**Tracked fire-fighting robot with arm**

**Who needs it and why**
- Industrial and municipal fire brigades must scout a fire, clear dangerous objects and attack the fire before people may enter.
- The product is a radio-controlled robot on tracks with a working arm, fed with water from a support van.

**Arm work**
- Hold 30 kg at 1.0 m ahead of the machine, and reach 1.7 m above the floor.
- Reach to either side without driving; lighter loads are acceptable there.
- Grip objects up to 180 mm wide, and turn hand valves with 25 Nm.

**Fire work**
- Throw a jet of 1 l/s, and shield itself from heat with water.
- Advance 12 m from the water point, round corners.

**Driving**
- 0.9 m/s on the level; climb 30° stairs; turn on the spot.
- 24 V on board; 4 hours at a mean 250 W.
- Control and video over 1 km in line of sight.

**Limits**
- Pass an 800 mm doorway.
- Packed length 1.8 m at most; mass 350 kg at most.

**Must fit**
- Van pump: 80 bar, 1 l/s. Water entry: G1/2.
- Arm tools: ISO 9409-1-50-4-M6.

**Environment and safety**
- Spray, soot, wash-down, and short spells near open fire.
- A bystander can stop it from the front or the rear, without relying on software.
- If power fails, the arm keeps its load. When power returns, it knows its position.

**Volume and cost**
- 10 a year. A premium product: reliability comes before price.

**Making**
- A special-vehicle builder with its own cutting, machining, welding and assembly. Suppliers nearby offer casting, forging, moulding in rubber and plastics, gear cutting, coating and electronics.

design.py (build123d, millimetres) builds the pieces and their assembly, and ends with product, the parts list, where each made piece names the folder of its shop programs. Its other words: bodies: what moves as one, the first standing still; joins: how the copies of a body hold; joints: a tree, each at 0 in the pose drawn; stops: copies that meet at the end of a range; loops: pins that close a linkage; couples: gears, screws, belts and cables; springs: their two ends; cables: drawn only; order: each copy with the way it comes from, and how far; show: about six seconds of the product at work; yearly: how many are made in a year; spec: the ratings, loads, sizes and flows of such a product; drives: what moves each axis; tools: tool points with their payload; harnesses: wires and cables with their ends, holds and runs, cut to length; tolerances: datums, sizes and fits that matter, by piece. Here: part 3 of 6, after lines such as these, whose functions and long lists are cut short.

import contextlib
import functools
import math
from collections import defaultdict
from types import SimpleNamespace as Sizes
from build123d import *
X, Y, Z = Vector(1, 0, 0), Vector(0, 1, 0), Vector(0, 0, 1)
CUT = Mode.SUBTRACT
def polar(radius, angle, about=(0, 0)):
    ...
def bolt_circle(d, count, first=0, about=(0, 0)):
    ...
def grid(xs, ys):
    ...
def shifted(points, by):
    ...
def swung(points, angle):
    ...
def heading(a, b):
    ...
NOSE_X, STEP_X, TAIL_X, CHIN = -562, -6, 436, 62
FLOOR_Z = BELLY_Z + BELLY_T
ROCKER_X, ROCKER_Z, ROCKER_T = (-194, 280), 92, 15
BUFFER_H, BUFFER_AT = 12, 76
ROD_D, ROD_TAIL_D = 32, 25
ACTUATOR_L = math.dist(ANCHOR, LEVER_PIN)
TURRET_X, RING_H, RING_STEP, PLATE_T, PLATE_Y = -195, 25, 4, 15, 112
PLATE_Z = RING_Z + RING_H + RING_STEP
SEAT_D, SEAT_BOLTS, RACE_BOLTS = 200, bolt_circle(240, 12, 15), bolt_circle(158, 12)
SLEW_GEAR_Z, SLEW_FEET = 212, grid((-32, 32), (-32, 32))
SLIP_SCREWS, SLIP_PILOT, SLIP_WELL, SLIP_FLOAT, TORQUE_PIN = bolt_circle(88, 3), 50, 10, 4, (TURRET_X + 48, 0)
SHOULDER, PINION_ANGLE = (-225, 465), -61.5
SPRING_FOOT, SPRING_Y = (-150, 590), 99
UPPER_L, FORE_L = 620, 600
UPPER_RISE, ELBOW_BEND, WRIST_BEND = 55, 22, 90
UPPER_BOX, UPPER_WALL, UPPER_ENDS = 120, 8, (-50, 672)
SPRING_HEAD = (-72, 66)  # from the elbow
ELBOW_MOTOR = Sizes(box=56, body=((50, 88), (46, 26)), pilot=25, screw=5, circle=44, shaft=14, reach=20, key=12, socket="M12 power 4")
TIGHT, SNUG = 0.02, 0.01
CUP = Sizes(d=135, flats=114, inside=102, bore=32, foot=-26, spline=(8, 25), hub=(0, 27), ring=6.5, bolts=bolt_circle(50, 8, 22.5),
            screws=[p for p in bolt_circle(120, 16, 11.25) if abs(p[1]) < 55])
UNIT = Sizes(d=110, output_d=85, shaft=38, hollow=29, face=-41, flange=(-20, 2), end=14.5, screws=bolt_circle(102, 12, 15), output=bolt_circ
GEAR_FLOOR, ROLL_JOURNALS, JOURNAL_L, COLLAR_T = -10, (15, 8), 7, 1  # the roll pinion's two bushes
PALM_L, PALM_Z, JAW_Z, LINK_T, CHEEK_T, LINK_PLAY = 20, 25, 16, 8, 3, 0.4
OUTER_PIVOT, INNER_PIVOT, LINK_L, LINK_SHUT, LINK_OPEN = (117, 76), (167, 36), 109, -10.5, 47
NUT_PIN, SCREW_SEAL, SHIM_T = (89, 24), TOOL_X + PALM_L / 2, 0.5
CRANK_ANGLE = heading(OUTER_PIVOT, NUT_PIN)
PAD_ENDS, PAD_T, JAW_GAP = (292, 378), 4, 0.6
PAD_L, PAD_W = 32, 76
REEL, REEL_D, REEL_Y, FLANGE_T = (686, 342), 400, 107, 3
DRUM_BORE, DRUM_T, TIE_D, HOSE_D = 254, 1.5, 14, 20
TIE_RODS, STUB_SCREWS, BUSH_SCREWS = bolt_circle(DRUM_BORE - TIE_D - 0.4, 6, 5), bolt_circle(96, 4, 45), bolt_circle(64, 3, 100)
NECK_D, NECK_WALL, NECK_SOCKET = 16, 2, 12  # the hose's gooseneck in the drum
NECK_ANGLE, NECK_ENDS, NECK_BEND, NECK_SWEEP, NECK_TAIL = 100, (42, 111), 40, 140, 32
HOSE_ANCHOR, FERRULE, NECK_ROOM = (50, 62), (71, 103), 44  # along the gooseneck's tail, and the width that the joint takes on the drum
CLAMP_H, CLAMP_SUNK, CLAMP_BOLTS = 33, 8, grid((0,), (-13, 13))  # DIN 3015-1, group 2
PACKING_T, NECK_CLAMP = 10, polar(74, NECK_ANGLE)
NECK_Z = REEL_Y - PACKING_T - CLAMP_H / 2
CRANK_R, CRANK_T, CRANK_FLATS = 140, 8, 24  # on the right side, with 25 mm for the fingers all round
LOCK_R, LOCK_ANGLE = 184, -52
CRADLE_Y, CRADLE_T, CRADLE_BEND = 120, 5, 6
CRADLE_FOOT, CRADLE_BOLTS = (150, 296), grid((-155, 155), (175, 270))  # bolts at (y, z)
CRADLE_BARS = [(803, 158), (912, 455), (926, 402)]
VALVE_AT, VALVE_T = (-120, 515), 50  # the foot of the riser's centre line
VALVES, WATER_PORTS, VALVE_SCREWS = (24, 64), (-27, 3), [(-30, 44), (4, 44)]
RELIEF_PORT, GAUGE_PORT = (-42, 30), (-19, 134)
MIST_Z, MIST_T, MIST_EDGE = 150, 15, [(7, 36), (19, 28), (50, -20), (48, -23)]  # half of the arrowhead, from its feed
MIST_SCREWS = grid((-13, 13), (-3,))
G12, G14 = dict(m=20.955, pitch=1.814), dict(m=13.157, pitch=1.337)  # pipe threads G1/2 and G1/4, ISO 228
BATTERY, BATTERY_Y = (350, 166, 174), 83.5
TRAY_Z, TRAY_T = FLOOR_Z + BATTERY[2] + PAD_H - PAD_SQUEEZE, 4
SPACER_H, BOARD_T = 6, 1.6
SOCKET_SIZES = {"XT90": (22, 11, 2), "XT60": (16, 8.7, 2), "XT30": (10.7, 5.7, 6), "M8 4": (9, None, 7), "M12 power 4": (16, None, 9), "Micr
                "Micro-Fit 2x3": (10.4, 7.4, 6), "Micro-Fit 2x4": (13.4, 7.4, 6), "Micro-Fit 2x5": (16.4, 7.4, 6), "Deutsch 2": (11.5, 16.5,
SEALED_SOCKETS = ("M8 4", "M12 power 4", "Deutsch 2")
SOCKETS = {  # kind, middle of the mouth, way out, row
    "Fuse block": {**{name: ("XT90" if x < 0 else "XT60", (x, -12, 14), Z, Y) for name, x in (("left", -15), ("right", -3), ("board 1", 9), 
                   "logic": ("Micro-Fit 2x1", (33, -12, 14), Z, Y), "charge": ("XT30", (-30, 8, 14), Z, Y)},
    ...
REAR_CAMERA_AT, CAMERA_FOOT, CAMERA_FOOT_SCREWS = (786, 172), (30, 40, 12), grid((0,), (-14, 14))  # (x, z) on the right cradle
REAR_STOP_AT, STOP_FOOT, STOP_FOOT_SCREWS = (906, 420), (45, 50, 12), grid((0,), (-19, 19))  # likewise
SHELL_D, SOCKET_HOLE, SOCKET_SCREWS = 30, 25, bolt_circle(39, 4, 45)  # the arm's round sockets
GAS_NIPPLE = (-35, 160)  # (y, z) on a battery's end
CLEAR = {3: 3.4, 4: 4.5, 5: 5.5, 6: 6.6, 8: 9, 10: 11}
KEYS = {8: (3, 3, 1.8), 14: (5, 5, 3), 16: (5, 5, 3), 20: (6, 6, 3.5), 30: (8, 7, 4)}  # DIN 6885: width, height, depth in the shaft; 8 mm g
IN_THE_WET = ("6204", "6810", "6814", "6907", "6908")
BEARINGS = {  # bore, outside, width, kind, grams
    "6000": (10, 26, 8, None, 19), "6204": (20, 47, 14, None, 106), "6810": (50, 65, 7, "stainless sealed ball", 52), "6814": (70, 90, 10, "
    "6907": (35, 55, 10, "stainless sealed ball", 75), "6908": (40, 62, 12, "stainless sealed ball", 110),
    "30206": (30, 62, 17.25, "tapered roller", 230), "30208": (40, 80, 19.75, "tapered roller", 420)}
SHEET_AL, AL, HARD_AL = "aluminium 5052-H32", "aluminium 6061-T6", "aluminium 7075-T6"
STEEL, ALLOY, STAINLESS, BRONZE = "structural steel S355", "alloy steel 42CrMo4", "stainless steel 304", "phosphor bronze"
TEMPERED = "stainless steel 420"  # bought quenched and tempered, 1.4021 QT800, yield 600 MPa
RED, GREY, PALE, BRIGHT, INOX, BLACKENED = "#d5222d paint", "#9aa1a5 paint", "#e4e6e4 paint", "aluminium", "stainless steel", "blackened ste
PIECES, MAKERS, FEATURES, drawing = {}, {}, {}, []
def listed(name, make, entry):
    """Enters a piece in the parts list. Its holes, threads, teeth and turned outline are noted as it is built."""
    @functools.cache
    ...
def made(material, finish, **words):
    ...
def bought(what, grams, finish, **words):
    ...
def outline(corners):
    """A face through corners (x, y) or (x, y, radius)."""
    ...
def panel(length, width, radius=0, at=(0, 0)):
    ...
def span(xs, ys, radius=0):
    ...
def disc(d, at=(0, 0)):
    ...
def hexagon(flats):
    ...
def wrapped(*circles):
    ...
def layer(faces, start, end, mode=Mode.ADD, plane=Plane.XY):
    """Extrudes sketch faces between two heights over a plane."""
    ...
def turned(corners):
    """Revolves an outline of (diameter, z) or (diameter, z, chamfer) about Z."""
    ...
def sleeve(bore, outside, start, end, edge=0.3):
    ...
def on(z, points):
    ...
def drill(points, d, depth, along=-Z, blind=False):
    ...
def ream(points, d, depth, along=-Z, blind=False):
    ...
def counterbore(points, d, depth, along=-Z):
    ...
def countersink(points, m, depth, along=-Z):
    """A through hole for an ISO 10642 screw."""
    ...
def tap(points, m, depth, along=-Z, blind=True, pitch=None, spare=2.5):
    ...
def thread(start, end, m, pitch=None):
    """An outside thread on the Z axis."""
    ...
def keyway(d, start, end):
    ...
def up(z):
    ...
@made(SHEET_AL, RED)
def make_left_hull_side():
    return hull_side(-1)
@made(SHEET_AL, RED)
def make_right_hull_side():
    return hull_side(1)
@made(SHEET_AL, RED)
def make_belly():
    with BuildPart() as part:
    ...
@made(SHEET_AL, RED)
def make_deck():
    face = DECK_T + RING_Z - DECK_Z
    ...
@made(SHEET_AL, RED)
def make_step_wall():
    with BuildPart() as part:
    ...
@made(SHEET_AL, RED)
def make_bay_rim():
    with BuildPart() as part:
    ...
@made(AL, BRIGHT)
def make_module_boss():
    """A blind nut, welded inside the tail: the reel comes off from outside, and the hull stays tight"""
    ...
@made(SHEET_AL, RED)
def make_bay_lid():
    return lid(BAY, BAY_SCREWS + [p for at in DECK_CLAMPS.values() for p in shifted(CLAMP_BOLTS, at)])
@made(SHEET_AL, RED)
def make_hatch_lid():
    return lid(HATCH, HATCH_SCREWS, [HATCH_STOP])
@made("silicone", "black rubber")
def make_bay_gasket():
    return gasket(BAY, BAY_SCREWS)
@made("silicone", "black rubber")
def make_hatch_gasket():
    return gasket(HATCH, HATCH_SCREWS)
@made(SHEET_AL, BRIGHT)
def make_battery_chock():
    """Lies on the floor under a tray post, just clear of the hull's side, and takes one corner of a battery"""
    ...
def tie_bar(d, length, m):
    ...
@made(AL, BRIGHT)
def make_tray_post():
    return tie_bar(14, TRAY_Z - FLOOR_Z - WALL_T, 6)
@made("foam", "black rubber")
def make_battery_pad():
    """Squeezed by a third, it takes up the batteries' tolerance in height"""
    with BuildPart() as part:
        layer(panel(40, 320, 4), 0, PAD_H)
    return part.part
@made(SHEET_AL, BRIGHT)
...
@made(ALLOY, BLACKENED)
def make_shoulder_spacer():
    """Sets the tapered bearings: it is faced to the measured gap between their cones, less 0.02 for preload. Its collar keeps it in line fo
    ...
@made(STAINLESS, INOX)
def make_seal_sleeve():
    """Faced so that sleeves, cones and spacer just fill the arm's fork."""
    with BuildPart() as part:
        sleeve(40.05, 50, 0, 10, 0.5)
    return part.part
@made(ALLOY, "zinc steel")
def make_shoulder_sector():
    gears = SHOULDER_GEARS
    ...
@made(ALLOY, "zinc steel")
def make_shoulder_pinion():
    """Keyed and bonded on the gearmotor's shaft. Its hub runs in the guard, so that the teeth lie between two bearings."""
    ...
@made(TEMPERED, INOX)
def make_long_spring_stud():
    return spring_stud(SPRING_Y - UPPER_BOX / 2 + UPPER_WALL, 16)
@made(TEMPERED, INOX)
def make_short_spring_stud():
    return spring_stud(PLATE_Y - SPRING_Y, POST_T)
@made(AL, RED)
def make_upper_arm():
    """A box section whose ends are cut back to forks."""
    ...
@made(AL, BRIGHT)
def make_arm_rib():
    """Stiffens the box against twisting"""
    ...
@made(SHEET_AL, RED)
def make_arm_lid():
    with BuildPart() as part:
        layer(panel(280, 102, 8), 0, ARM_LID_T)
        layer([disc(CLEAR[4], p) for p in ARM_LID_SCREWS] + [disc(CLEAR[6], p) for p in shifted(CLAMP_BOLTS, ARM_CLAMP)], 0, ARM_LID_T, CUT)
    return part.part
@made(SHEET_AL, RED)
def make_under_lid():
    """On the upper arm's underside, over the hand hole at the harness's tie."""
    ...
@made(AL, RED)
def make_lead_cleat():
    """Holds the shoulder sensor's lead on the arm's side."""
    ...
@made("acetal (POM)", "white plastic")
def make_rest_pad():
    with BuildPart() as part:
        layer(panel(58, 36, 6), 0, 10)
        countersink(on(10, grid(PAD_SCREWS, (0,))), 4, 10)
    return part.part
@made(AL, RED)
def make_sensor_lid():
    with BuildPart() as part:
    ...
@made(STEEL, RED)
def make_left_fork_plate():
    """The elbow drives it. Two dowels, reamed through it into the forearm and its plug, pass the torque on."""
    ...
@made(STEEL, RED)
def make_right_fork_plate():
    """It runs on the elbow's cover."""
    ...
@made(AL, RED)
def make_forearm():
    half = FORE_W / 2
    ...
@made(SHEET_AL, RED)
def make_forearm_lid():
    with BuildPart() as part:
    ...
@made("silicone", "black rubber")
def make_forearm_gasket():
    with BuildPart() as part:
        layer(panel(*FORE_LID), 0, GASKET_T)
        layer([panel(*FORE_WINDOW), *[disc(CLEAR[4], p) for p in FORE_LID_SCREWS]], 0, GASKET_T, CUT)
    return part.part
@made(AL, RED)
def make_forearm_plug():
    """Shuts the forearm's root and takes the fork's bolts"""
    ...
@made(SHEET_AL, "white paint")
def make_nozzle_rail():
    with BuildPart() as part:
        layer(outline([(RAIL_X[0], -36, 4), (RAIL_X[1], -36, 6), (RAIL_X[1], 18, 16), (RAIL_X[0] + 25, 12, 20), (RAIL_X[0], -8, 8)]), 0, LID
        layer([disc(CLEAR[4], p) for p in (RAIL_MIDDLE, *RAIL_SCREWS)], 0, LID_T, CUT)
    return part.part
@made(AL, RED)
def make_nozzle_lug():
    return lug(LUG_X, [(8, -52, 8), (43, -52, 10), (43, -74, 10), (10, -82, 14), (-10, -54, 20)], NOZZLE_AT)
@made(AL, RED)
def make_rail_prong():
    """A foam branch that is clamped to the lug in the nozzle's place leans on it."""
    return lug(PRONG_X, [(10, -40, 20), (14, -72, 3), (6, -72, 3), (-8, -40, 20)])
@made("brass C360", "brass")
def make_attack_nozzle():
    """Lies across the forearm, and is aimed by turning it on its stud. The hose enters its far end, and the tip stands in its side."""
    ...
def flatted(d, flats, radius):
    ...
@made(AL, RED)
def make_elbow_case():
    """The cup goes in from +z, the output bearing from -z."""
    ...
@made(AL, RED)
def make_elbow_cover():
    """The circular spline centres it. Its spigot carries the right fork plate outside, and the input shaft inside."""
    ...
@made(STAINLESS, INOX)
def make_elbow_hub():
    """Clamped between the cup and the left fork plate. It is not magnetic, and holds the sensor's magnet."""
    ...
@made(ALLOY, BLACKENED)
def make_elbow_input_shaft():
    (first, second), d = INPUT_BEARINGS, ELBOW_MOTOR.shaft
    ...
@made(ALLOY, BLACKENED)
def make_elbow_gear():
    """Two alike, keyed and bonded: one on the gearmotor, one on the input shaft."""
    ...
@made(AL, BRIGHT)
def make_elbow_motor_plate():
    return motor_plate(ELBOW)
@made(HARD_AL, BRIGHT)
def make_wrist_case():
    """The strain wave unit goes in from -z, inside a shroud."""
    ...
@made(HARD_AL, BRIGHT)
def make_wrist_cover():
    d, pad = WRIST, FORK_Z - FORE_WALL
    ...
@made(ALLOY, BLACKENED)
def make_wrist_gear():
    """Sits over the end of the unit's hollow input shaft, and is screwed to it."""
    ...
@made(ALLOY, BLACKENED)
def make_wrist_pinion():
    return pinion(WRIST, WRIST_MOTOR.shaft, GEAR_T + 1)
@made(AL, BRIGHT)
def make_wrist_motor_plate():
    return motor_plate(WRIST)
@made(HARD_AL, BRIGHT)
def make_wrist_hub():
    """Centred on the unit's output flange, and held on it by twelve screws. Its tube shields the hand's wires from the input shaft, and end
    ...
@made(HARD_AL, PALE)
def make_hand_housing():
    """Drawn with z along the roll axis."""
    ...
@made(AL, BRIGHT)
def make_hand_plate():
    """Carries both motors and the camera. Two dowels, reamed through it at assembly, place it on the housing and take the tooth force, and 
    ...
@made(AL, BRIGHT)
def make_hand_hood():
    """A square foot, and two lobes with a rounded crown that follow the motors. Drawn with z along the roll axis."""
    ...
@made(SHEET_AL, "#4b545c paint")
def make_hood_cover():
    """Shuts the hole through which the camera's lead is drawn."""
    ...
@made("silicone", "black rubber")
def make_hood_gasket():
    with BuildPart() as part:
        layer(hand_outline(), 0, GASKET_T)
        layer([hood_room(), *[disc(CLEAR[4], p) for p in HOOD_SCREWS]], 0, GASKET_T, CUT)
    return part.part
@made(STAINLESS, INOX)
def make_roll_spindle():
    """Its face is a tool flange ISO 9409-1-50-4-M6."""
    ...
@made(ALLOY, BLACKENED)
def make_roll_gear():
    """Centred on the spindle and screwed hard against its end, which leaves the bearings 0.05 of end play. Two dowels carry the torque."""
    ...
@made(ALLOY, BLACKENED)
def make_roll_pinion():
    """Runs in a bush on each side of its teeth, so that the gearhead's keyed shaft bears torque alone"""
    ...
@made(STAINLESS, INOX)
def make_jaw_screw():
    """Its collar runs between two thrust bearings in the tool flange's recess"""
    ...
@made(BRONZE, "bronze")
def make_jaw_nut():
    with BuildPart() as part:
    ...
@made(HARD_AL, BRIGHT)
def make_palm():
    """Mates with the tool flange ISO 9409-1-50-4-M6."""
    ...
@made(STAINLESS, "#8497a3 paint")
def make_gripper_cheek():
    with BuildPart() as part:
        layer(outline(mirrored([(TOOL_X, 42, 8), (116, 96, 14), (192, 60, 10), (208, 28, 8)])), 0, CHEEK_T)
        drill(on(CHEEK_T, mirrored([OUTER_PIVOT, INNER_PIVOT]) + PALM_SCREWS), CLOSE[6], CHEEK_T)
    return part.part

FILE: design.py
@made(TEMPERED, INOX)
def make_link_post():
    with BuildPart() as part:
        turned([(0, -PALM_Z), (9.95, -PALM_Z, 0.3), (9.95, -JAW_Z), (14, -JAW_Z), (14, JAW_Z), (9.95, JAW_Z), (9.95, PALM_Z, 0.3), (0, PALM_Z)])
        for side in (-1, 1):
            tap([(0, 0, side * PALM_Z)], 6, 12, -Z * side)
    return part.part


@made(STAINLESS, INOX)
def make_jaw_pin():
    face = JAW_Z + LINK_PLAY + LINK_T + 0.1
    with BuildPart() as part:
        turned([(0, -face - 2.5), (14, -face - 2.5, 0.8), (14, -face), (9.95, -face), *clip_end(9.95, 8, 1.05, face)])
    return part.part


@made(HARD_AL, BRIGHT)
def make_crank_link():
    """The outer link. The nut's pin runs in the slot of its short arm."""
    angle, near, far = CRANK_ANGLE - LINK_SHUT, OUTER_PIVOT[1] - NUT_PIN[1] - 0.5, math.dist(OUTER_PIVOT, NUT_PIN) + 1
    with BuildPart() as part:
        layer([wrapped((0, 0, 15), (LINK_L, 0, 11)), wrapped((0, 0, 14), (*polar(far, angle), 10))], 0, LINK_T)
        layer(wrapped((*polar(near, angle), 4.15), (*polar(far, angle), 4.15)), 0, LINK_T, CUT)
        ream(on(LINK_T, [(0, 0), (LINK_L, 0)]), 10, LINK_T)
    return part.part


@made(HARD_AL, BRIGHT)
def make_guide_link():
    with BuildPart() as part:
        layer(wrapped((0, 0, 11), (LINK_L, 0, 11)), 0, LINK_T)
        ream(on(LINK_T, [(0, 0), (LINK_L, 0)]), 10, LINK_T)
    return part.part


JAW_PINS = [polar(LINK_L, LINK_SHUT, pivot) for pivot in (OUTER_PIVOT, INNER_PIVOT)]


@made(HARD_AL, "#aebab2 paint")
def make_jaw():
    face = JAW_GAP / 2 + PAD_T
    with BuildPart() as part:
        layer(outline([(211, 46, 8), (262, face, 10), (380, face), (380, 20, 6), (358, 46, 30), (296, 73, 40), (211, 71, 10)]), -JAW_Z, JAW_Z)
        layer(span((PAD_ENDS[0] - 2, PAD_ENDS[1] + 2), (face, face + 10)), -PAD_W / 2 - 1, PAD_W / 2 + 1)
        ream(on(JAW_Z, JAW_PINS), 10, 2 * JAW_Z)
    return part.part


@made("rubber NBR", "black rubber")
def make_jaw_pad():
    """Two to a jaw: a round load beds in the groove between them and cannot swivel."""
    with BuildPart() as part:
        layer(span((0, PAD_L), (-PAD_W / 2, PAD_W / 2), 2), 0, PAD_T)
    return part.part


# ---------------------------------------------------------------- reel and mist head
CRADLE_SIDE = [(TAIL_X + CRADLE_T + CRADLE_BEND, CRADLE_FOOT[0]), (770, CRADLE_FOOT[0], 30), (822, 134, 14), (852, 335, 60), (944, 388, 14), (926, 478, 16), (880, 452, 30), (660, 388, 60),
               (490, 345, 30), (470, CRADLE_FOOT[1], 8), (TAIL_X + CRADLE_T + CRADLE_BEND, CRADLE_FOOT[1])]
CRADLE_TOE = 175


def cradle(side):
    """Drawn in the side view. Its foot is bent outward and bolts to the hull's tail."""
    start, inner, outer = CRADLE_SIDE[0][0], -side * CRADLE_Y, -side * (CRADLE_Y + CRADLE_T)
    foot = [(inner, start + 1), (inner, TAIL_X, CRADLE_BEND + CRADLE_T), (-side * CRADLE_TOE, TAIL_X), (-side * CRADLE_TOE, TAIL_X + CRADLE_T), (outer, TAIL_X + CRADLE_T, CRADLE_BEND), (outer, start + 1)]
    with BuildPart() as part:
        layer(outline(CRADLE_SIDE), *sorted((inner, outer)))
        layer(outline(foot), *CRADLE_FOOT, plane=Plane.ZX)
        layer([disc(40.3, REEL), *[disc(CLEAR[8], p) for p in CRADLE_BARS]], *sorted((inner, outer)), CUT)
        drill([(TAIL_X, z, -y) for y, z in CRADLE_BOLTS if y * side > 0], CLEAR[10], CRADLE_T, X)
        tap(on(outer, shifted([(x, -side * y) for x, y in BUSH_SCREWS], REEL)), 5, CRADLE_T, Z * side, blind=False)
        if side < 0:
            tap(on(outer, [polar(LOCK_R, LOCK_ANGLE, REEL)]), 10, CRADLE_T, blind=False, pitch=1)
        else:
            tap(on(outer, shifted(CAMERA_FOOT_SCREWS, REAR_CAMERA_AT) + shifted(STOP_FOOT_SCREWS, REAR_STOP_AT)), 5, CRADLE_T, Z, blind=False)
    return part.part


@made("mild steel S235", RED)
def make_left_cradle():
    return cradle(-1)


@made("mild steel S235", RED)
def make_right_cradle():
    return cradle(1)


@made(AL, RED)
def make_camera_foot():
    """Holds the rear camera at the right cradle's end, where nothing of the robot lies behind it"""
    height, width, thickness = CAMERA_FOOT
    with BuildPart() as part:
        layer(panel(height, width, 1), -thickness / 2, thickness / 2)
        tap([(0, 0, thickness / 2)], 12, thickness, blind=False, pitch=1)
        drill([(height / 2, y, 0) for _, y in CAMERA_FOOT_SCREWS], CLEAR[5], height, -X)
    return part.part


@made(AL, RED)
def make_stop_foot():
    """Holds the rear stop button at the right cradle's tail end, within reach from behind"""
    height, width, thickness = STOP_FOOT
    with BuildPart() as part:
        layer(panel(height, width, 1), -thickness / 2, thickness / 2)
        tap([(0, 0, thickness / 2)], 22, thickness, blind=False, pitch=1.5)
        drill([(height / 2, y, 0) for _, y in STOP_FOOT_SCREWS], CLEAR[5], height, -X)
    return part.part


@made(AL, BRIGHT)
def make_cradle_bar():
    return tie_bar(20, 2 * CRADLE_Y, 8)


@made(AL, BRIGHT)
def make_tie_rod():
    return tie_bar(TIE_D, 2 * REEL_Y, 8)


NECK_PLANE = Plane.XY.offset(NECK_Z).rotated((0, 0, NECK_ANGLE))
NECK_HEEL = NECK_PLANE.location * Pos(polar(NECK_BEND, 90 - NECK_SWEEP, (NECK_ENDS[1], -NECK_BEND))) * Rot(0, 0, -NECK_SWEEP)
HOSE_JOINT = NECK_HEEL * Plane.YZ.location  # z runs along the gooseneck's tail, x away from the reel's axis
ANCHOR_SCREWS = (-66, -27)
ANCHOR_HOLES = [tuple((HOSE_JOINT * Pos(x, 0, sum(HOSE_ANCHOR) / 2)).position)[:2] for x in ANCHOR_SCREWS]


@made("mild steel S235", RED)
def make_reel_flange():
    with BuildPart() as part:
        layer(disc(REEL_D), 0, FLANGE_T)
        layer([disc(40.3), *[disc(CLEAR[8], p) for p in TIE_RODS], *[disc(CLEAR[6], p) for p in STUB_SCREWS + ANCHOR_HOLES]], 0, FLANGE_T, CUT)
        layer([disc(CLEAR[6], p) for p in shifted(swung(CLAMP_BOLTS, NECK_ANGLE), NECK_CLAMP) + [polar(LOCK_R, LOCK_ANGLE)]], 0, FLANGE_T, CUT)
    return part.part


DRUM_GAP, DRUM_NOTCH, DRUM_SEAM = 2, 66, NECK_ANGLE + 5  # degrees left open at the seam, and beside the left flange for the gooseneck and the hose's joint


@made("mild steel S235", RED)
def make_reel_drum():
    wall = (DRUM_BORE / 2, DRUM_BORE / 2 + DRUM_T)
    with BuildPart() as part:
        revolve(Plane.XZ * span(wall, (-REEL_Y, REEL_Y)), Axis.Z, 360 - DRUM_GAP)
        layer(outline([(0, 0), polar(DRUM_BORE, -DRUM_NOTCH), polar(DRUM_BORE, -1)]), REEL_Y - NECK_ROOM - 1, REEL_Y, CUT)
    return part.part


@made(AL, BRIGHT)
def make_hose_anchor():
    """Spans the drum between the flanges. Its lug holds the hose's end, so that the tracks' full pull, 2.4 kN, passes the gooseneck by"""
    left, right, (inner, outer) = REEL_Y - NECK_Z, -REEL_Y - NECK_Z, ANCHOR_SCREWS
    lug, middle = left - NECK_ROOM + 0.5, sum(HOSE_ANCHOR) / 2
    with BuildPart() as part:
        layer(outline([(inner - 9, right, 2), (outer + 9, right, 2), (outer + 9, lug, 2), (20, lug, 14), (20, left, 14), (inner - 9, left, 2)]), *HOSE_ANCHOR)
        layer(span((inner + 7, outer - 7), (right + 16, lug - 16), 10), *HOSE_ANCHOR, CUT)
        drill([(0, 0, HOSE_ANCHOR[1])], 24.5, HOSE_ANCHOR[1] - HOSE_ANCHOR[0])
        for y, inward in ((left, -Y), (right, Y)):
            tap([(x, y, middle) for x in ANCHOR_SCREWS], 6, 16, inward)
    return part.part


@made(STAINLESS, INOX)
def make_gooseneck():
    """Leads the water from the hub out through the drum and along it, so that the hose starts at the drum's own radius. A cutting ring holds each end"""
    with BuildPart() as part:
        with BuildLine():
            inner = Line((NECK_ENDS[0] - NECK_SOCKET, 0), (NECK_ENDS[1], 0))
            bend = JernArc(inner @ 1, inner % 1, NECK_BEND, -NECK_SWEEP)
            Line(bend @ 1, bend @ 1 + (bend % 1) * NECK_TAIL)
        with BuildSketch(Plane(inner @ 0, z_dir=X)):
            Circle(NECK_D / 2)
            Circle(NECK_D / 2 - NECK_WALL, mode=CUT)
        sweep()
    return part.part


@made(AL, BRIGHT)
def make_clamp_packing():
    with BuildPart() as part:
        layer(panel(30, 42, 3), 0, PACKING_T)
        drill(on(PACKING_T, CLAMP_BOLTS), CLEAR[6], PACKING_T)
    return part.part


@made(AL, RED)
def make_reel_crank():
    with BuildPart() as part:
        layer(wrapped((0, 0, 25), (CRANK_R, 0, 12)), 0, CRANK_T)
        layer(hexagon(CRANK_FLATS + 0.3), 0, CRANK_T, CUT)
        tap([(CRANK_R, 0, CRANK_T)], 8, CRANK_T, blind=False)
    return part.part


DRAG_T, DRAG_GAP = 4, 2.9  # the drag washer, free and fitted
STUB_END = CRADLE_Y + CRADLE_T + 6 + DRAG_GAP - REEL_Y


def reel_stub(hexagon_length=0):
    shoulder, end = CRADLE_Y - 6.2 - REEL_Y, STUB_END + hexagon_length
    turned([(0, -8), (112, -8, 0.5), (112, 0), (40, 0), (40, shoulder), (29.9, shoulder), (29.9, end, 0.5), (0, end)])
    if hexagon_length:
        layer(disc(40) - hexagon(CRANK_FLATS), STUB_END, end, CUT)
    tap(on(0, STUB_SCREWS), 6, 8, blind=False)
    return end


@made(STAINLESS, INOX)
def make_wet_stub():
    """Water passes through it, from the hose's G1/2 elbow to the swivel."""
    with BuildPart() as part:
        reel_stub()
        tap([(0, 0, STUB_END)], depth=STUB_END + 8, blind=False, **G12)
    return part.part


@made(STAINLESS, INOX)
def make_dry_stub():
    with BuildPart() as part:
        end = reel_stub(CRANK_T - 0.3)
        tap([(0, 0, end)], 8, 18)
    return part.part


@made("acetal (POM)", "white plastic")
def make_reel_bush():
    with BuildPart() as part:
        turned([(30, -CRADLE_T - 6, 0.5), (40, -CRADLE_T - 6, 0.5), (40, 0), (78, 0), (78, 6, 0.5), (30, 6, 0.5)])
        countersink(on(6, BUSH_SCREWS), 5, 6)
    return part.part


@made("felt", "grey felt")
def make_drag_washer():
    """Oiled, and squeezed by a quarter against the right bush, it keeps the reel from overrunning"""
    with BuildPart() as part:
        layer(disc(48), 0, DRAG_T)
        layer(disc(30), 0, DRAG_T, CUT)
    return part.part


RISER_STEP = 14


@made(AL, RED)
def make_valve_block():
    """Drawn in the side view. The inlet gallery feeds the noses of two cartridge valves: the upper one opens to the mist head, the lower one to the arm's hose.
    The relief valve stands on the inlet gallery, and a gauge coupling on the riser."""
    inlet, outlet = WATER_PORTS
    middle, rear, top = 31, 28, MIST_Z + 22
    with BuildPart() as part:
        layer(outline([(-42, 0, 4), (rear, 0, 3), (rear, 86, 3), (19, 92, 9), (19, top, 12), (-19, top, 12), (-19, 86, 11), (-42, 86, 6)]), 0, VALVE_T)
        layer(span((-30, 30), (MIST_Z - 40, top)), 0, RISER_STEP, CUT)
        tap([(x, 0, middle) for x in WATER_PORTS], depth=11, along=Y, **G14)
        drill([(inlet, 0, middle)], 11, VALVES[1] + 4, Y, blind=True)
        drill([(outlet, 0, middle)], 10, VALVES[0], Y, blind=True)
        tap([(rear, y, middle) for y in VALVES], 20, 12, -X, pitch=1.5)
        counterbore([(rear, y, middle) for y in VALVES], 16, 42, -X)
        drill([(rear, y, middle) for y in VALVES], 10, rear - inlet, -X, blind=True)
        tap([(0, top, middle)], 10, 8, -Y, pitch=1)
        drill([(0, top, middle)], 8.5, top - VALVES[1] - 4, -Y, blind=True)
        drill([(0, MIST_Z, RISER_STEP)], 8, middle - RISER_STEP, Z, blind=True)
        tap(on(RISER_STEP, shifted(MIST_SCREWS, (0, MIST_Z))), 5, 12, Z)
        tap([(*RELIEF_PORT, middle), (*GAUGE_PORT, middle)], depth=11, along=X, **G14)
        tap(on(0, VALVE_SCREWS), 6, 14, Z)
    return part.part


def mist_jets():
    """The seat and the way of each jet: one on the arrow's point, and two on each flank."""
    jets = [(Vector(0, MIST_EDGE[0][1], MIST_T / 2), Y)]
    for side in (-1, 1):
        edge = [Vector(side * x, y, MIST_T / 2) for x, y in MIST_EDGE]
        jets += [(a + (b - a) * share, Z.cross(b - a).normalized() * side) for a, b, share in zip(edge, edge[1:], (0.5, 0.25))]
    return jets


@made(STAINLESS, INOX)
def make_mist_head():
    """An arrowhead, screwed to the riser over an O-ring. The jets' bores meet on its centre line."""
    with BuildPart() as part:
        layer(outline(MIST_EDGE + [(-x, y) for x, y in reversed(MIST_EDGE)]), 0, MIST_T)
        counterbore([(0, 0, 0)], 14, 1.5, Z)
        drill([(0, 0, 0)], 8, 10, Z, blind=True)
        countersink(on(MIST_T, MIST_SCREWS), 5, MIST_T)
        for mouth, out in mist_jets():
            tap([mouth], 6, 7, -out, pitch=0.75)
            drill([mouth], 2.5 if mouth.X else 4, mouth.X / out.X if mouth.X else mouth.Y, -out, blind=True)
    return part.part

# ---------------------------------------------------------------- standard parts
def standard(name, what, build, **words):
    """One size of a family of bought parts."""

    def make():
        with BuildPart() as part:
            build()
        return part.part

    return MAKERS.get(name) or listed(name, make, dict(bought=what, **words))


SOCKET_HEADS = {3: (5.5, 2.5), 4: (7, 3), 5: (8.5, 4), 6: (10, 5), 8: (13, 6), 10: (16, 8)}
BUTTON_HEADS = {3: (5.7, 2), 4: (7.6, 2.5), 5: (9.5, 3), 6: (10.5, 4), 8: (14, 5), 10: (17.5, 6)}


def screw(kind, norm, m, length, head, key, sealing=False, material=STAINLESS):
    """A sealing screw has an O-ring in a groove under its head, which is left out"""

    def build():
        turned([(0, -length), (m, -length, 0.1 * m), *head, (0, head[-1][1])])
        layer(hexagon(key), head[-1][1] - 0.4 * m, head[-1][1], CUT)
        if sealing:
            thread(head[0][1], -length, m)

    if sealing:
        kind, norm = f"Sealing {kind.lower()}", f"self-sealing screw after ISO {norm[3:]},"
    make = standard(f"{kind} M{m}x{length}", f"{norm} M{m}x{length}", build, finish=INOX if material == STAINLESS else BLACKENED, material=material)
    make.travel = length + 2
    return make


def cap_screw(m, length, material=STAINLESS):
    d, key = SOCKET_HEADS[m]
    return screw("Cap screw", "ISO4762", m, length, [(m, 0), (d, 0), (d, m, 0.1 * m)], key, material=material)


def button_screw(m, length, sealing=False):
    d, key = BUTTON_HEADS[m]
    return screw("Button screw", "ISO7380", m, length, [(m, 0), (d, 0), (d, 0.08 * m), (0.8 * d, 0.32 * m), (1.2 * key, 0.53 * m)], key, sealing)


def flush_screw(m, length, sealing=False):
    return screw("Countersunk screw", "ISO10642", m, length, [(m, -0.62 * m), (2.24 * m, 0)], BUTTON_HEADS[m][1], sealing)


def dowel(d, length):
    return standard(f"Dowel {d}x{length}", f"ISO2338 {d}x{length}", lambda: turned([(0, 0), (d, 0, 0.08 * d), (d, length, 0.08 * d), (0, length)]), finish=INOX, material=STAINLESS)


def hard_pin(d, length):
    section = [(0, 0), (d + TIGHT, 0, 0.08 * d), (d + TIGHT, length, 0.08 * d), (0, length)]
    return standard(f"Hard pin {d}x{length}", f"hardened dowel pin ISO 8734 C1 {d}x{length}", lambda: turned(section), finish=INOX, material="stainless steel 420")


def e_clip(groove):
    outside, thickness = {8: (16, 1), 12: (23, 1.3)}[groove]

    def build():
        layer(disc(outside), 0, thickness)
        layer([disc(groove), span((0, outside), (-0.42 * groove, 0.42 * groove))], 0, thickness, CUT)

    return standard(f"E-clip {groove}", f"DIN6799 {groove}", build, finish=INOX)


def key_outline(d, length, middle=0):
    width = KEYS[d][0]
    return wrapped((0, middle - (length - width) / 2, width / 2), (0, middle + (length - width) / 2, width / 2))


def shaft_key(d, length):
    width, height, sunk = KEYS[d]
    size, floor = f"{width}x{height}x{length}", d / 2 - sunk
    return standard(f"Key {size}", f"parallel key DIN 6885 A {size}", lambda: layer(key_outline(d, length), floor, floor + height, plane=Plane.YZ), material="steel C45", finish="steel")


def bearing_rings(number, floating=False):
    """The outer ring of a floating bearing is placed by its balls alone. They are drawn as a rib on the inner ring"""
    bore, outside, width, kind, grams = BEARINGS[number]
    split, race = bore + 0.32 * (outside - bore), bore + 0.7 * (outside - bore)

    def balls(play):
        low, high = 0.3 * width - play / 2, 0.7 * width + play / 2
        return [(split + play, low), (race + play, low), (race + play, high), (split + play, high)] if floating else []

    what = f"{kind} bearing {number}, {bore}x{outside}x{width}" if kind else f"BEARING {number}"
    words = dict(material="stainless steel 420" if number in IN_THE_WET else "bearing steel 100Cr6", finish="steel")
    return (standard(f"Bearing {number} inner ring", what, lambda: turned([(bore, 0, 0.5), (split, 0), *balls(0), (split, width), (bore, width, 0.5)]), grams=round(0.35 * grams), **words),
            standard(f"Bearing {number} outer ring", what, lambda: turned([(split + 0.1, 0), (outside, 0, 0.3), (outside, width, 0.3), (split + 0.1, width), *reversed(balls(0.1))]), grams=round(0.65 * grams), **words))


def lip_seal(bore, outside, width):
    section = [(outside, 0), (outside, width, 0.5), (bore + 1, width), (bore, width / 2), (bore, 1.5), (bore + 4, 1.5), (bore + 4, width - 2), (outside - 4, width - 2), (outside - 4, 0)]
    return standard(f"Lip seal {bore}x{outside}", f"shaft seal DIN 3760 {bore}x{outside}x{width} FKM", lambda: turned(section), material="rubber FKM", finish="black rubber")


def collar_bush(d):
    section = [(d, COLLAR_T - JOURNAL_L), (d + 2 + TIGHT, COLLAR_T - JOURNAL_L, 0.3), (d + 2 + TIGHT, 0), (d + 7, 0), (d + 7, COLLAR_T), (d, COLLAR_T, 0.3)]
    return standard(f"Collar bush {d}", f"PTFE-lined bronze collar bush ISO 3547 {d}x{d + 2}x{JOURNAL_L}", lambda: turned(section), material=BRONZE, finish="bronze")


def thin_nut(name, what, m, pitch, flats, height, **words):
    def build():
        layer(hexagon(flats), 0, height)
        tap([(0, 0, height)], m, height, blind=False, pitch=pitch)

    return standard(name, what, build, **{"finish": INOX, "material": STAINLESS, **words})


def gland(m, bore, tail=0):
    def build():
        turned([(bore, -5), (m, -5), (m, 0), (m + 3, 0), (m + 3, m + 6 + tail, 3), (bore, m + 6 + tail)])
        for heights in ((0, 4), (7, m + 1)):
            layer(hexagon(m + 4) - disc(m), *heights)
        thread(0, -5, m, 1.5)

    name, kind = ("Long gland", "cable gland with bend guard") if tail else ("Gland", "cable gland")
    return standard(f"{name} M{m} for {bore} mm", f"{kind} M{m}x1.5, IP68, closed to {bore} mm", build, material="brass C360", finish="nickel")


def sockets(name):
    for kind, at, out, row in SOCKETS.get(name, {}).values():
        length, width, depth = SOCKET_SIZES[kind]
        mouth = Plane(at, x_dir=row, z_dir=out)
        layer(panel(length, width) if width else disc(length), -depth, 0, CUT, mouth)
        if kind in SEALED_SOCKETS:
            layer(disc(length / 2), -depth, -1, plane=mouth)  # the contacts' carrier


SOCKET_H, PLUG_OUTLET = 18, (32, 0, 38)


def round_pair(ways, heavy):
    """A flange socket and its angled plug. The motors' wires have the heavy contacts; the cups are potted after soldering."""
    insert = f"{SHELL_D} mm shell, {heavy} contacts of size 16 (13 A) and {ways - heavy} of size 22D (5 A), IP67"

    def socket_shell():
        turned([(0, -4), (SOCKET_HOLE - 0.5, -4), (SOCKET_HOLE - 0.5, 0), (SHELL_D, 0), (SHELL_D, SOCKET_H, 0.5), (SHELL_D - 4, SOCKET_H), (SHELL_D - 4, 6), (SHELL_D - 8, 6), (SHELL_D - 8, SOCKET_H - 1), (0, SOCKET_H - 1)])
        layer(panel(SHELL_D + 7, SHELL_D + 7, 3), 0, 3)
        drill(on(3, SOCKET_SCREWS), CLEAR[3], 3)
        thread(SOCKET_H, 5, SHELL_D, 1.5)

    def plug_shell():
        reach, _, height = PLUG_OUTLET
        turned([(0, 7), (SHELL_D + 6, 7, 1), (SHELL_D + 6, 24, 1), (SHELL_D - 2, 24), (SHELL_D - 2, height + 13, 4), (0, height + 13)])
        layer(disc(18, (0, height)), 0, reach, plane=Plane.YZ)
        tap([(0, 0, 7)], SHELL_D, SOCKET_H - 7, Z, blind=False, pitch=1.5)

    return (standard(f"Round socket {ways} ways", f"keyed circular flange socket with gasket, {insert}", socket_shell, grams=45, finish="nickel"),
            standard(f"Round plug {ways} ways", f"keyed circular angled plug with coupling nut, {insert}", plug_shell, grams=70, finish="nickel"))


def gearmotor(name, what, sizes, grams):
    """Its case and its keyed output shaft. The mounting face is at z = 0."""

    def case():
        z, steps = 0, []
        for d, length in sizes.body:
            steps += [(d, z), (d, z - length, 0.5)]
            z -= length
        turned([(0, -12), (sizes.shaft + 0.1, -12), (sizes.shaft + 0.1, 3), (sizes.pilot - 0.04, 3, 0.3), (sizes.pilot - 0.04, 0), *steps, (0, z)])
        tap(on(0, bolt_circle(sizes.circle, 4, 45)), sizes.screw, 2.5 * sizes.screw)
        sockets(f"{name} motor")

    if hasattr(sizes, "socket"):
        SOCKETS[f"{name} motor"] = {"plug": (sizes.socket, (0, 0, -sum(length for _, length in sizes.body)), -Z, X)}
    return (standard(f"{name} motor", what, case, grams=grams, finish="black paint"),
            standard(f"{name} motor shaft", what, lambda: keyed_shaft(sizes.shaft, sizes.reach, sizes.key), material=ALLOY, finish="steel"))


def bevel_gearmotor(name, what, sizes, grams):
    """The same with the motor lying along -x."""
    height, tail = sizes.body[0][0], -sizes.box / 2 - sum(length for _, length in sizes.body)

    def case():
        x = -sizes.box / 2
        layer([disc(sizes.box), span((x, 0), (x, -x))], -height, 0)
        layer(disc(sizes.pilot - 0.04), 0, 3)
        for d, length in sizes.body:
            layer(disc(d - 1, (0, -height / 2)), x - length, x, plane=Plane.YZ)
            x -= length
        counterbore([(0, 0, 3)], sizes.shaft + 0.1, 15)
        tap(on(0, bolt_circle(sizes.circle, 4, 45)), sizes.screw, 3 * sizes.screw)
        sockets(f"{name} motor")

    SOCKETS[f"{name} motor"] = {"plug": (sizes.socket, (tail, 0, -height / 2), -X, Y)}
    return (standard(f"{name} motor", what, case, grams=grams, finish="black paint"),
            standard(f"{name} motor shaft", what, lambda: keyed_shaft(sizes.shaft, sizes.reach, sizes.key), material=ALLOY, finish="steel"))


def keyed_shaft(d, reach, key):
    _, height, sunk = KEYS[d]
    turned([(0, -11.9), (d, -11.9), (d, reach, 0.5), (0, reach)])
    layer(key_outline(d, key, reach - 2 - key / 2), 0, d / 2 - sunk + height, plane=Plane.YZ)


@bought("ISO4035 M16x1.5", 19, INOX)
def make_axle_nut():
    with BuildPart() as part:
        layer(hexagon(24), 0, 8)
        layer(disc(16), 0, 8, CUT)
    return part.part


@bought("ORING 12x2.5", 0.4, "black rubber", material="rubber FKM")
def make_screw_seal():
    with BuildPart() as part:
        revolve(Plane.XZ * disc(2.5, (7.25, 0)), Axis.Z)
    return part.part


@bought("ORING 10x2", 0.2, "black rubber", material="rubber EPDM")
def make_mist_seal():
    with BuildPart() as part:
        revolve(Plane.XZ * disc(2, (6, 0)), Axis.Z)
    return part.part


@bought("MAGNET 6x3", 0.6, "nickel")
def make_magnet():
    with BuildPart() as part:
        layer(disc(6), 0, 3)
    return part.part


@bought("circlip DIN 472 47x1.75", 6, INOX, flexible=True, material="stainless spring steel 301")
def make_circlip():
    with BuildPart() as part:
        layer(disc(49.5), 0, 1.75)
        layer([disc(41.5), span((0, 30), (-6, 6))], 0, 1.75, CUT)
    return part.part


@bought("sintered plain bush 16x20x15", 14, "bronze", material="sintered bronze")
def make_rocker_bush():
    with BuildPart() as part:
        sleeve(16.08, 20.05, 0, ROCKER_T)
    return part.part


@bought("rod wiper 32x42x7 in a metal case, FKM", 9, "black rubber", material="rubber FKM")
def make_rod_wiper():
    with BuildPart() as part:
        turned([(ROD_D, 0), (ROD_D + 2, 0), (ROD_D + 4, 2), (42, 0), (42, 7, 0.5), (ROD_D + 1, 7), (ROD_D, 2)])
    return part.part


@bought("flush grease nipple DIN 3405 A M6", 2, INOX, material=STAINLESS)
def make_grease_nipple():
    with BuildPart() as part:
        layer(disc(6), -5, 0)
        layer(hexagon(8), 0, 3)
        thread(0, -5, 6)
    return part.part


@bought("rubber buffer 25x12, 70 Shore A, with M6 stud", 16, "black rubber", material="rubber NR")
def make_buffer():
    with BuildPart() as part:
        turned([(0, -10), (6, -10), (6, 0), (25, 0), (25, BUFFER_H + 0.5, 1), (0, BUFFER_H + 0.5)])
        thread(0, -10, 6)
    return part.part


@bought("needle thrust washer set 15x28x4: cage AXK 1528 and two washers AS 1528", 11, "steel", material="bearing steel 100Cr6")
def make_thrust_washer():
    """Cage and washers are drawn as one ring"""
    with BuildPart() as part:
        sleeve(15.1, 28, 0, 3.97)
    return part.part


@bought("shim ring DIN 988 20x28x0.5", 1.2, "steel", material="spring steel")
def make_thrust_shim():
    """Picked from 0.1 to 1.2 mm to the measured stack, for 0.05 to 0.15 of end play on the jaw screw"""
    with BuildPart() as part:
        layer(disc(28) - disc(20), 0, SHIM_T)
    return part.part


@bought("hexagon spacer M3x6, male and female", 1.3, "brass", material="brass C360")
def make_board_spacer():
    with BuildPart() as part:
        layer(hexagon(5.5), 0, SPACER_H)
        layer(disc(3), -TRAY_T, 0)
        thread(0, -TRAY_T, 3)
        tap([(0, 0, SPACER_H)], 3, 5.4, blind=False)
    return part.part


@bought("self-adhesive cable tie mount 20x20", 1.5, "black plastic", material="PA6")
def make_tie_mount():
    with BuildPart() as part:
        layer(panel(20, 20, 2), 0, 1.5)
        layer(panel(10, 8), 1.5, 5)
        layer(panel(6, 8), 1.5, 3.5, CUT)
    return part.part


@bought("lead seal M10x1, IP67, closed to 3 mm", 4, "nickel", material="brass C360")
def make_lead_seal():
    with BuildPart() as part:
        turned([(3, 0), (10, 0), (10, UPPER_WALL), (14, UPPER_WALL), (14, UPPER_WALL + 2, 0.5), (3, UPPER_WALL + 2)])
        thread(UPPER_WALL, 0, 10, 1)
    return part.part


def pipe_clamp(d):
    """Its two halves are drawn as one"""

    def build():
        layer(panel(30, 42, 3), 0, CLAMP_H)
        drill([(15, 0, CLAMP_H / 2)], d, 30, -X)
        drill(on(CLAMP_H, CLAMP_BOLTS), CLEAR[6], CLAMP_H)
        counterbore(on(CLAMP_H, CLAMP_BOLTS), 11, CLAMP_SUNK)

    return standard(f"Pipe clamp {d}", f"pipe clamp DIN 3015-1, group 2, aluminium halves, for {d} mm", build, material=AL, finish=BRIGHT)


@bought("ISO4032 M6", 2.5, INOX)
def make_clamp_nut():
    with BuildPart() as part:
        layer(hexagon(10), 0, 5.2)
        layer(disc(6), 0, 5.2, CUT)
    return part.part


@bought("revolving handle 22x50 with M8 stud", 45, "black plastic")
def make_crank_handle():
    with BuildPart() as part:
        turned([(0, -CRANK_T), (8, -CRANK_T, 0.8), (8, 0), (14, 0), (14, 4), (18, 4), (22, 50, 2), (0, 50)])
        thread(0, -CRANK_T, 8)
    return part.part


@bought("index plunger M10x1, 5 mm pin, 6 mm stroke, with rest position", 25, INOX, material=STAINLESS)
def make_reel_lock():
    """Let go, its pin drops into a hole of the reel's flange, for transport. It is drawn parked."""
    with BuildPart() as part:
        turned([(0, -13), (10, -13, 0.8), (10, 0), (12, 0), (12, 12), (18, 12, 1), (18, 22, 2), (0, 22)])
        layer(hexagon(13), 0, 5)
        thread(0, -13, 10, 1)
    return part.part


# ---------------------------------------------------------------- bought units
ACTUATOR = "electric cylinder 24 V 7 A, 6 kN, 100 mm stroke, 12 mm/s unloaded, self-locking, with position sensor, IP67"
GAS_SPRING = "gas traction spring 700 N, 240 mm stroke, with protective tube"
SLEWING_RING = "sealed four-point slewing ring bearing 264x130x28"
SLEW_MOTOR = "worm gear motor 24 V 100 W, 240:1, 36 Nm, with spring-applied brake and geared multiturn absolute encoder for 5 turns"
SLIP_RING = "slip ring with torque fork, 48 ways: 14 x 15 A, 30 x 2 A and two 75 ohm video channels"
CUP_SET = "strain wave gear set, cup type, size 40, 120:1, 382 Nm rated, 802 Nm repeated peak, ordered with two flats on the circular spline"
HOLLOW_UNIT = "sealed strain wave gear unit, size 25, 120:1, hollow shaft, cross roller bearing for 258 Nm, 140 Nm mean load, 217 Nm repeated peak"
SWIVEL = "rotary union G1/2, 100 bar, flanged, with hose tail"
SPRING_TOP = polar(SPRING_HEAD[1], 90 - UPPER_RISE, polar(UPPER_L + SPRING_HEAD[0], 180 - UPPER_RISE, SHOULDER))
SPRING_L = math.dist(SPRING_FOOT, SPRING_TOP)


@bought(ACTUATOR, 3600, "#aeb3b6 paint")
def make_actuator():
    with BuildPart() as part:
        layer(span((-16, 52), (-27, 27), 8), -10, 10)
        revolve(outline([(50, 0), (50, 29), (56, 35), (74, 35), (74, 34), (76, 34), (76, 35), (264, 35), (266, 33), (266, 28.05), (140, 28.05), (140, 0)]), Axis.X)
        drill([(0, 0, 10)], 14, 20)
    return part.part


@bought(ACTUATOR, 1200, "chrome")
def make_actuator_rod():
    with BuildPart() as part:
        revolve(outline([(235, 0), (235, 28), (371, 28), (374, 25), (374, 11), (ACTUATOR_L - 40, 11), (ACTUATOR_L - 40, 0)]), Axis.X)
        layer(outline([(ACTUATOR_L - 44, -14, 3), (ACTUATOR_L + 14, -14, 13), (ACTUATOR_L + 14, 14, 13), (ACTUATOR_L - 44, 14, 3)]), -20, 20)
        layer(span((ACTUATOR_L - 32, ACTUATOR_L + 20), (-20, 20)), -10.2, 10.2, CUT)
        drill([(ACTUATOR_L, 0, 20)], 14, 40)
    return part.part


def spring_eye(way):
    layer(wrapped((0, 0, 10), (way * 20, 0, 7)), -5, 5)
    drill([(0, 0, 5)], 10, 10)


@bought(GAS_SPRING, 550, "#a8976a paint")
def make_gas_spring():
    with BuildPart() as part:
        revolve(outline([(-22, 0), (-22, 11, 3), (-372, 11), (-372, 5.05), (-60, 5.05), (-60, 0)]), Axis.X)
        spring_eye(-1)
    return part.part


@bought(GAS_SPRING, 350, "#a8976a paint")
def make_gas_spring_rod():
    with BuildPart() as part:
        revolve(outline([(22, 0), (22, 12.5, 3), (290, 12.5), (290, 11.5), (27, 11.5), (27, 5), (320, 5), (320, 0)]), Axis.X)
        spring_eye(1)
    return part.part


@bought(SLEWING_RING, 4400, "zinc steel")
def make_slewing_ring_outer_race():
    with BuildPart() as part:
        turned([(188.1, -4), (SEAT_D - 0.05, -4, 0.8), (SEAT_D - 0.05, 0), (264, 0), (264, RING_H, 1), (188.1, RING_H)])
        drill(on(RING_H, SEAT_BOLTS), CLEAR[8], RING_H)
        counterbore(on(RING_H, SEAT_BOLTS), 14, 11)
    return part.part


@bought(SLEWING_RING, 2600, "zinc steel")
def make_slewing_ring_inner_race():
    with BuildPart() as part:
        sleeve(130, 188, RING_STEP, RING_STEP + RING_H, 0.5)
        drill(on(RING_STEP + RING_H, RACE_BOLTS), CLEAR[8], RING_H)
    return part.part


@bought(CUP_SET, 760, "steel", material=ALLOY)
def make_circular_spline():
    """Its flats keep the elbow as slim as the arm, and its arcs centre it in the case."""
    with BuildPart() as part:
        layer(flatted(CUP.d - 0.04, CUP.flats, 12), *CUP.spline)
        chamfer(part.edges().filter_by(Plane.XY), 0.6)
        layer(disc(CUP.inside + 0.2), *CUP.spline, CUT)
        drill(on(CUP.spline[1], CUP.screws), CLEAR[6], CUP.spline[1] - CUP.spline[0])
    return part.part


@bought(CUP_SET, 240, "steel", material=ALLOY)
def make_flexspline():
    """Drawn in one with its clamp ring"""
    foot, mouth = CUP.foot, CUP.spline[1] - 1
    with BuildPart() as part:
        turned([(CUP.bore, foot), (66, foot), (66, foot + 3), (CUP.inside, foot + 3), (CUP.inside, mouth), (CUP.inside - 2, mouth), (CUP.inside - 2, foot + 4), (67, foot + 4),
                (67, foot + CUP.ring), (CUP.bore, foot + CUP.ring)])
        drill(on(foot, CUP.bolts), CLEAR[10], CUP.ring, Z)
    return part.part


@bought(CUP_SET, 700, "steel", material=ALLOY)
def make_wave_generator():
    (start, end), bore, cam = CUP.hub, ELBOW_MOTOR.shaft + 0.03, CUP.inside - 2.2
    with BuildPart() as part:
        turned([(bore, start, 0.3), (32, start), (32, start + 9), (cam, start + 9), (cam, end - 3), (32, end - 3), (32, end), (bore, end)])
        keyway(ELBOW_MOTOR.shaft, start, end)
    return part.part


@bought(HOLLOW_UNIT, 950, BRIGHT)
def make_wrist_unit_housing():
    (start, end), shaft = UNIT.flange, UNIT.shaft + 0.1
    with BuildPart() as part:
        turned([(shaft, end - 6), (UNIT.output_d + 0.1, end - 6), (UNIT.output_d + 0.1, start), (UNIT.d - 0.03, start), (UNIT.d - 0.03, end, 0.5), (60, end), (60, end + 3), (shaft, end + 3)])
        drill(on(start, UNIT.screws), CLEAR[4], end - start, Z)
    return part.part


@bought(HOLLOW_UNIT, 960, BRIGHT)
def make_wrist_unit_output():
    face, top, shaft = UNIT.face, UNIT.flange[1] - 6.1, UNIT.shaft + 0.1
    with BuildPart() as part:
        turned([(48, face, 0.5), (UNIT.output_d, face, 0.5), (UNIT.output_d, top), (shaft, top), (shaft, face + 3), (48, face + 3)])
        tap(on(face, UNIT.output), 4, 12, Z)
    return part.part


@bought(HOLLOW_UNIT, 190, "steel")
def make_wrist_unit_input():
    with BuildPart() as part:
        sleeve(UNIT.hollow, UNIT.shaft, UNIT.face + 3.5, UNIT.end)
        tap(on(UNIT.end, UNIT.input), 3, 7)
    return part.part


SLEW_BOX_H = 84


@bought(SLEW_MOTOR, 3600, "dark grey paint")
def make_slew_motor():
    with BuildPart() as part:
        layer(panel(84, 84, 10), 0, SLEW_BOX_H)
        layer(disc(58, (10, 40)), 42, 132, plane=Plane.XZ)
        layer(disc(50, (10, 40)), 132, 162, plane=Plane.XZ)
        counterbore([(0, 0, SLEW_BOX_H)], 16.1, 12)
        tap(on(0, SLEW_FEET), 6, 14, Z)
    return part.part


@bought(SLEW_MOTOR, 75, "steel")
def make_slew_motor_shaft():
    with BuildPart() as part:
        keyed_shaft(16, 35, 18)
    return part.part

SLIP_H, SLIP_RACE = 110, (20, 30)  # the stator hangs on the bearing at the rotor's foot, drawn as a collar


@bought(SLIP_RING, 650, "black paint")
def make_slip_ring_stator():
    with BuildPart() as part:
        turned([(0, SLIP_FLOAT), (70, SLIP_FLOAT, 1), (70, SLIP_H, 1), (44.1, SLIP_H), (44.1, SLIP_RACE[1]), (54.1, SLIP_RACE[1]), (54.1, SLIP_RACE[0]), (0, SLIP_RACE[0])])
        layer(span((30, 57), (-11, 11), 3), 8, 11)
        layer(wrapped((45, 0, 5.05), (60, 0, 5.05)), 8, 11, CUT)
    return part.part


@bought(SLIP_RING, 450, BRIGHT)
def make_slip_ring_rotor():
    """Its leads are potted in a well, and rise through the turret plate."""
    face, pilot, foot, collar = PLATE_Z - FLOOR_Z, SLIP_PILOT - 0.1, SLIP_RACE[0] + 0.1, SLIP_RACE[1] - 0.1
    with BuildPart() as part:
        turned([(0, foot), (54, foot), (54, collar), (44, collar), (44, face - 5), (100, face - 5), (100, face), (pilot, face), (pilot, face + 5, 1), (36, face + 5), (36, face - SLIP_WELL), (0, face - SLIP_WELL)])
        drill(on(face, SLIP_SCREWS), CLEAR[4], 5)
    return part.part


SWIVEL_Z, SWIVEL_TAIL, SWIVEL_ANGLE = 34, 105, 163


@bought(SWIVEL, 600, INOX)
def make_swivel():
    with BuildPart() as part:
        turned([(0, 22), (31, 22), (31, 0), (78, 0), (78, 5), (42, 5), (42, 52, 4), (0, 52)])
        tail = Plane((0, 0, SWIVEL_Z), z_dir=(*polar(1, SWIVEL_ANGLE), 0))
        layer(disc(16), 0, SWIVEL_TAIL, plane=tail)
        layer(hexagon(22), 30, 46, plane=tail)
        layer(disc(21), 62, SWIVEL_TAIL, plane=tail)
        layer(disc(8), 0, SWIVEL_TAIL, CUT, tail)
        layer(disc(12), 20, SWIVEL_Z + 6, CUT)
        drill(on(5, BUSH_SCREWS), CLEAR[5], 5)
    return part.part


@bought(SWIVEL, 120, INOX)
def make_swivel_rotor():
    with BuildPart() as part:
        turned([(12, -11), (G12["m"], -11, 1), (G12["m"], DRAG_GAP), (30.9, DRAG_GAP), (30.9, 21.9), (12, 21.9)])
        thread(DRAG_GAP, -11, **G12)
    return part.part


def elbow(size, bore, height, tail):
    turned([(0, -9), (size["m"], -9, 1), (size["m"], 0), (size["m"] + 6, 0), (size["m"] + 6, height + 12, 2), (0, height + 12)])
    layer(hexagon(size["m"] + 7), 0, 7)
    layer(disc(tail, (0, height)), 0, NECK_ENDS[0], plane=Plane.YZ)
    layer(disc(bore - 0.5, (0, height)), 0, NECK_ENDS[0], CUT, Plane.YZ)
    layer(disc(bore), -9, 25, CUT)
    thread(0, -9, **size)


@bought("cutting ring elbow G1/2 for 16 mm tube, ISO 8434-1, with bonded seal", 130, INOX, material=STAINLESS)
def make_reel_elbow():
    height = REEL_Y - 8 - NECK_Z
    with BuildPart() as part:
        elbow(G12, 12, height, 22)
        counterbore([(NECK_ENDS[0], 0, height)], NECK_D, NECK_SOCKET, -X)
    return part.part


@bought("solid stream nozzle tip M10x1, 4 mm orifice", 12, "brass", material="brass C360")
def make_jet_tip():
    """It passes 1 l/s at 40 bar. Hoses and valve take as much again, so the van gives 80 bar."""
    with BuildPart() as part:
        turned([(7, -6), (10, -6, 0.5), (10, 0), (11, 0), (11, 7), (7, 14), (4, 14), (4, 6), (7, 2)])
        layer(hexagon(12) - disc(9), 0, 7)
        thread(0, -6, 10, 1)
    return part.part


@bought("knurled nut DIN 467 M8", 34, "brass", material="brass C360")
def make_aiming_nut():
    with BuildPart() as part:
        turned([(0, 0), (20, 0), (20, 1), (30, 1, 0.8), (30, 6, 0.8), (0, 6)])
        tap([(0, 0, 6)], 8, 6, blind=False)
    return part.part


@bought("hose end G1/4, crimped, with bonded seal", 60, INOX, material=STAINLESS)
def make_hose_end():
    with BuildPart() as part:
        turned([(0, -8), (G14["m"], -8, 1), (G14["m"], 0), (16, 0), (16, 14), (24, 14, 1), (24, 42, 1), (0, 42)])
        layer(hexagon(19), 0, 9)
        layer(disc(8), -8, 42, CUT)
        thread(0, -8, **G14)
    return part.part


@bought("bulkhead hose end DN12 to 16 mm tube, ISO 8434-1 series S, M24x1.5, with barbed nipple and crimp ferrule, 400 bar", 150, INOX, material=STAINLESS)
def make_hose_tail():
    cone, face, (start, end) = NECK_TAIL - 8.5, HOSE_ANCHOR[1], FERRULE
    with BuildPart() as part:
        turned([(0, NECK_TAIL), (NECK_D, NECK_TAIL), (NECK_D, cone), (24, cone, 1), (24, face), (19, face), (19, start - 2), (25, start - 2), (25, end, 1), (HOSE_D, end), (HOSE_D, start), (12.5, start), (12.5, end), (0, end)])
        layer(Rot(0, 0, 30) * hexagon(27), face, face + 6)
        layer(disc(10), NECK_TAIL, end, CUT)
        thread(cone, face, 24, 1.5)
    return part.part


@bought("union nut M24x1.5 with cutting ring for 16 mm tube, ISO 8434-1", 65, INOX, material=STAINLESS)
def make_union_nut():
    with BuildPart() as part:
        layer(hexagon(30), NECK_TAIL - 17, NECK_TAIL + 3)
        layer(disc(NECK_D), NECK_TAIL - 17, NECK_TAIL + 3, CUT)
        tap([(0, 0, NECK_TAIL + 3)], 24, 11.5, blind=False, pitch=1.5)
    return part.part


@bought("wire-braided water hose DN12, 160 bar, least bend radius 90 mm, 19 m, with a crimped G1/2 end for 100 bar at its free end", 7650, "black rubber", material="rubber EPDM")
def make_reel_hose():
    """Its inner end is crimped in the hose tail; the free one, for the van, is not drawn. The first turn leads to two layers of eight, drawn as rings"""
    drum, pitch, turns, start = DRUM_BORE + 2 * DRUM_T, HOSE_D + 1, 8, 2 - REEL_Y
    end, mouth = start + turns * pitch, HOSE_JOINT * up(FERRULE[1])
    top = [(drum + HOSE_D * rise, start + (turn + along) * pitch) for turn in range(turns) for rise, along in ((3.1, 0), (3.7, 0.17), (3.94, 0.5), (3.7, 0.83))]
    into_coil = (*polar(drum / 2 + 12, heading((0, 0), tuple(mouth.position)) - 90), end - 12)
    with BuildPart() as part:
        turned([(drum, start), *top, (drum + 3.1 * HOSE_D, end), (drum, end)])
        sweep(Plane(mouth) * disc(HOSE_D), Edge.make_tangent_arc(mouth.position, Plane(mouth).z_dir, into_coil))
        layer(disc(HOSE_D) - disc(12.5), *FERRULE, plane=Plane(HOSE_JOINT))
    return part.part


@bought("direct-acting relief valve G1/4 for water, opens at 85 bar, 60 l/min at 93 bar", 130, INOX, material=STAINLESS)
def make_relief_valve():
    """When the jet is shut, it spills the hose's flow downward: the surge stays at 91 bar here and 95 bar in the swivel. Its poppet is drawn shut."""
    with BuildPart() as part:
        turned([(0, 6), (8, 6), (8, -8), (G14["m"], -8, 1), (G14["m"], 0), (22, 0), (22, 40, 2), (10, 40), (10, 46, 1), (0, 46)])
        layer(hexagon(22) - disc(20), 0, 7)
        counterbore([(11, 0, 14)], 9, 14, -X)
        thread(0, -8, **G14)
    return part.part


@bought("gauge coupling G1/4 with check valve and cap, 400 bar", 70, INOX, material=STAINLESS)
def make_gauge_coupling():
    with BuildPart() as part:
        turned([(0, -8), (G14["m"], -8, 1), (G14["m"], 0), (16, 0), (16, 14), (21, 14, 1), (21, 35, 2), (0, 35)])
        layer(hexagon(19), 0, 8)
        thread(0, -8, **G14)
    return part.part


def cartridge_valve(name):
    with BuildPart() as part:
        turned([(0, -41), (15.9, -41), (15.9, -35), (11, -35), (11, -9), (20, -9), (20, 0), (36, 0), (36, 40, 2), (0, 40)])
        layer(hexagon(17), 40, 50)
        layer(span((12, 33), (-10.5, 10.5), 2), 4, 22)
        sockets(name)
        thread(0, -9, 20, 1.5)
    return part.part


@bought("2/2 cartridge solenoid valve M20x1.5, normally shut, 100 bar, 24 V 14 W, with Deutsch DT socket, IP69K", 320, RED, material=STAINLESS)
def make_valve():
    return cartridge_valve("Valve")


@bought("2/2 cartridge solenoid valve M20x1.5, normally open, 100 bar, 24 V 14 W, with Deutsch DT socket, IP69K", 320, RED, material=STAINLESS)
def make_mist_valve():
    """Without power the mist stays on"""
    return cartridge_valve("Mist valve")


@bought("screw plug DIN 908 M10x1 with seal", 6, INOX, material=STAINLESS)
def make_gallery_plug():
    with BuildPart() as part:
        turned([(0, -6), (10, -6, 0.5), (10, 0), (14, 0), (14, 3, 0.5), (0, 3)])
        layer(hexagon(5), -1, 3, CUT)
        thread(0, -6, 10, 1)
    return part.part


@bought("mist nozzle insert M6x0.75, 0.8 mm orifice, 1 l/min at 40 bar", 3, INOX, material=STAINLESS)
def make_mist_insert():
    with BuildPart() as part:
        layer(disc(6), -5, 0)
        layer(hexagon(8), 0, 6)
        layer(disc(0.8), -5, 6, CUT)
        thread(0, -5, 6, 0.75)
    return part.part


BATTERY_POLES = grid((-150,), (-55, 55))


@bought("sealed lead battery 12 V 65 Ah, with central degassing", 21500, "dark grey plastic")
def make_battery():
    with BuildPart() as part:
        layer(panel(*BATTERY[:2], 5), 0, BATTERY[2])
        layer([disc(16, p) for p in BATTERY_POLES], BATTERY[2], BATTERY[2] + 12)
        layer([disc(6, p) for p in BATTERY_POLES], BATTERY[2], BATTERY[2] + 24)
        layer(disc(8, GAS_NIPPLE), -BATTERY[0] / 2 - 4, -BATTERY[0] / 2, plane=Plane.YZ)
        drill([(-BATTERY[0] / 2 - 4, *GAS_NIPPLE)], 4, 12, X, blind=True)
    return part.part
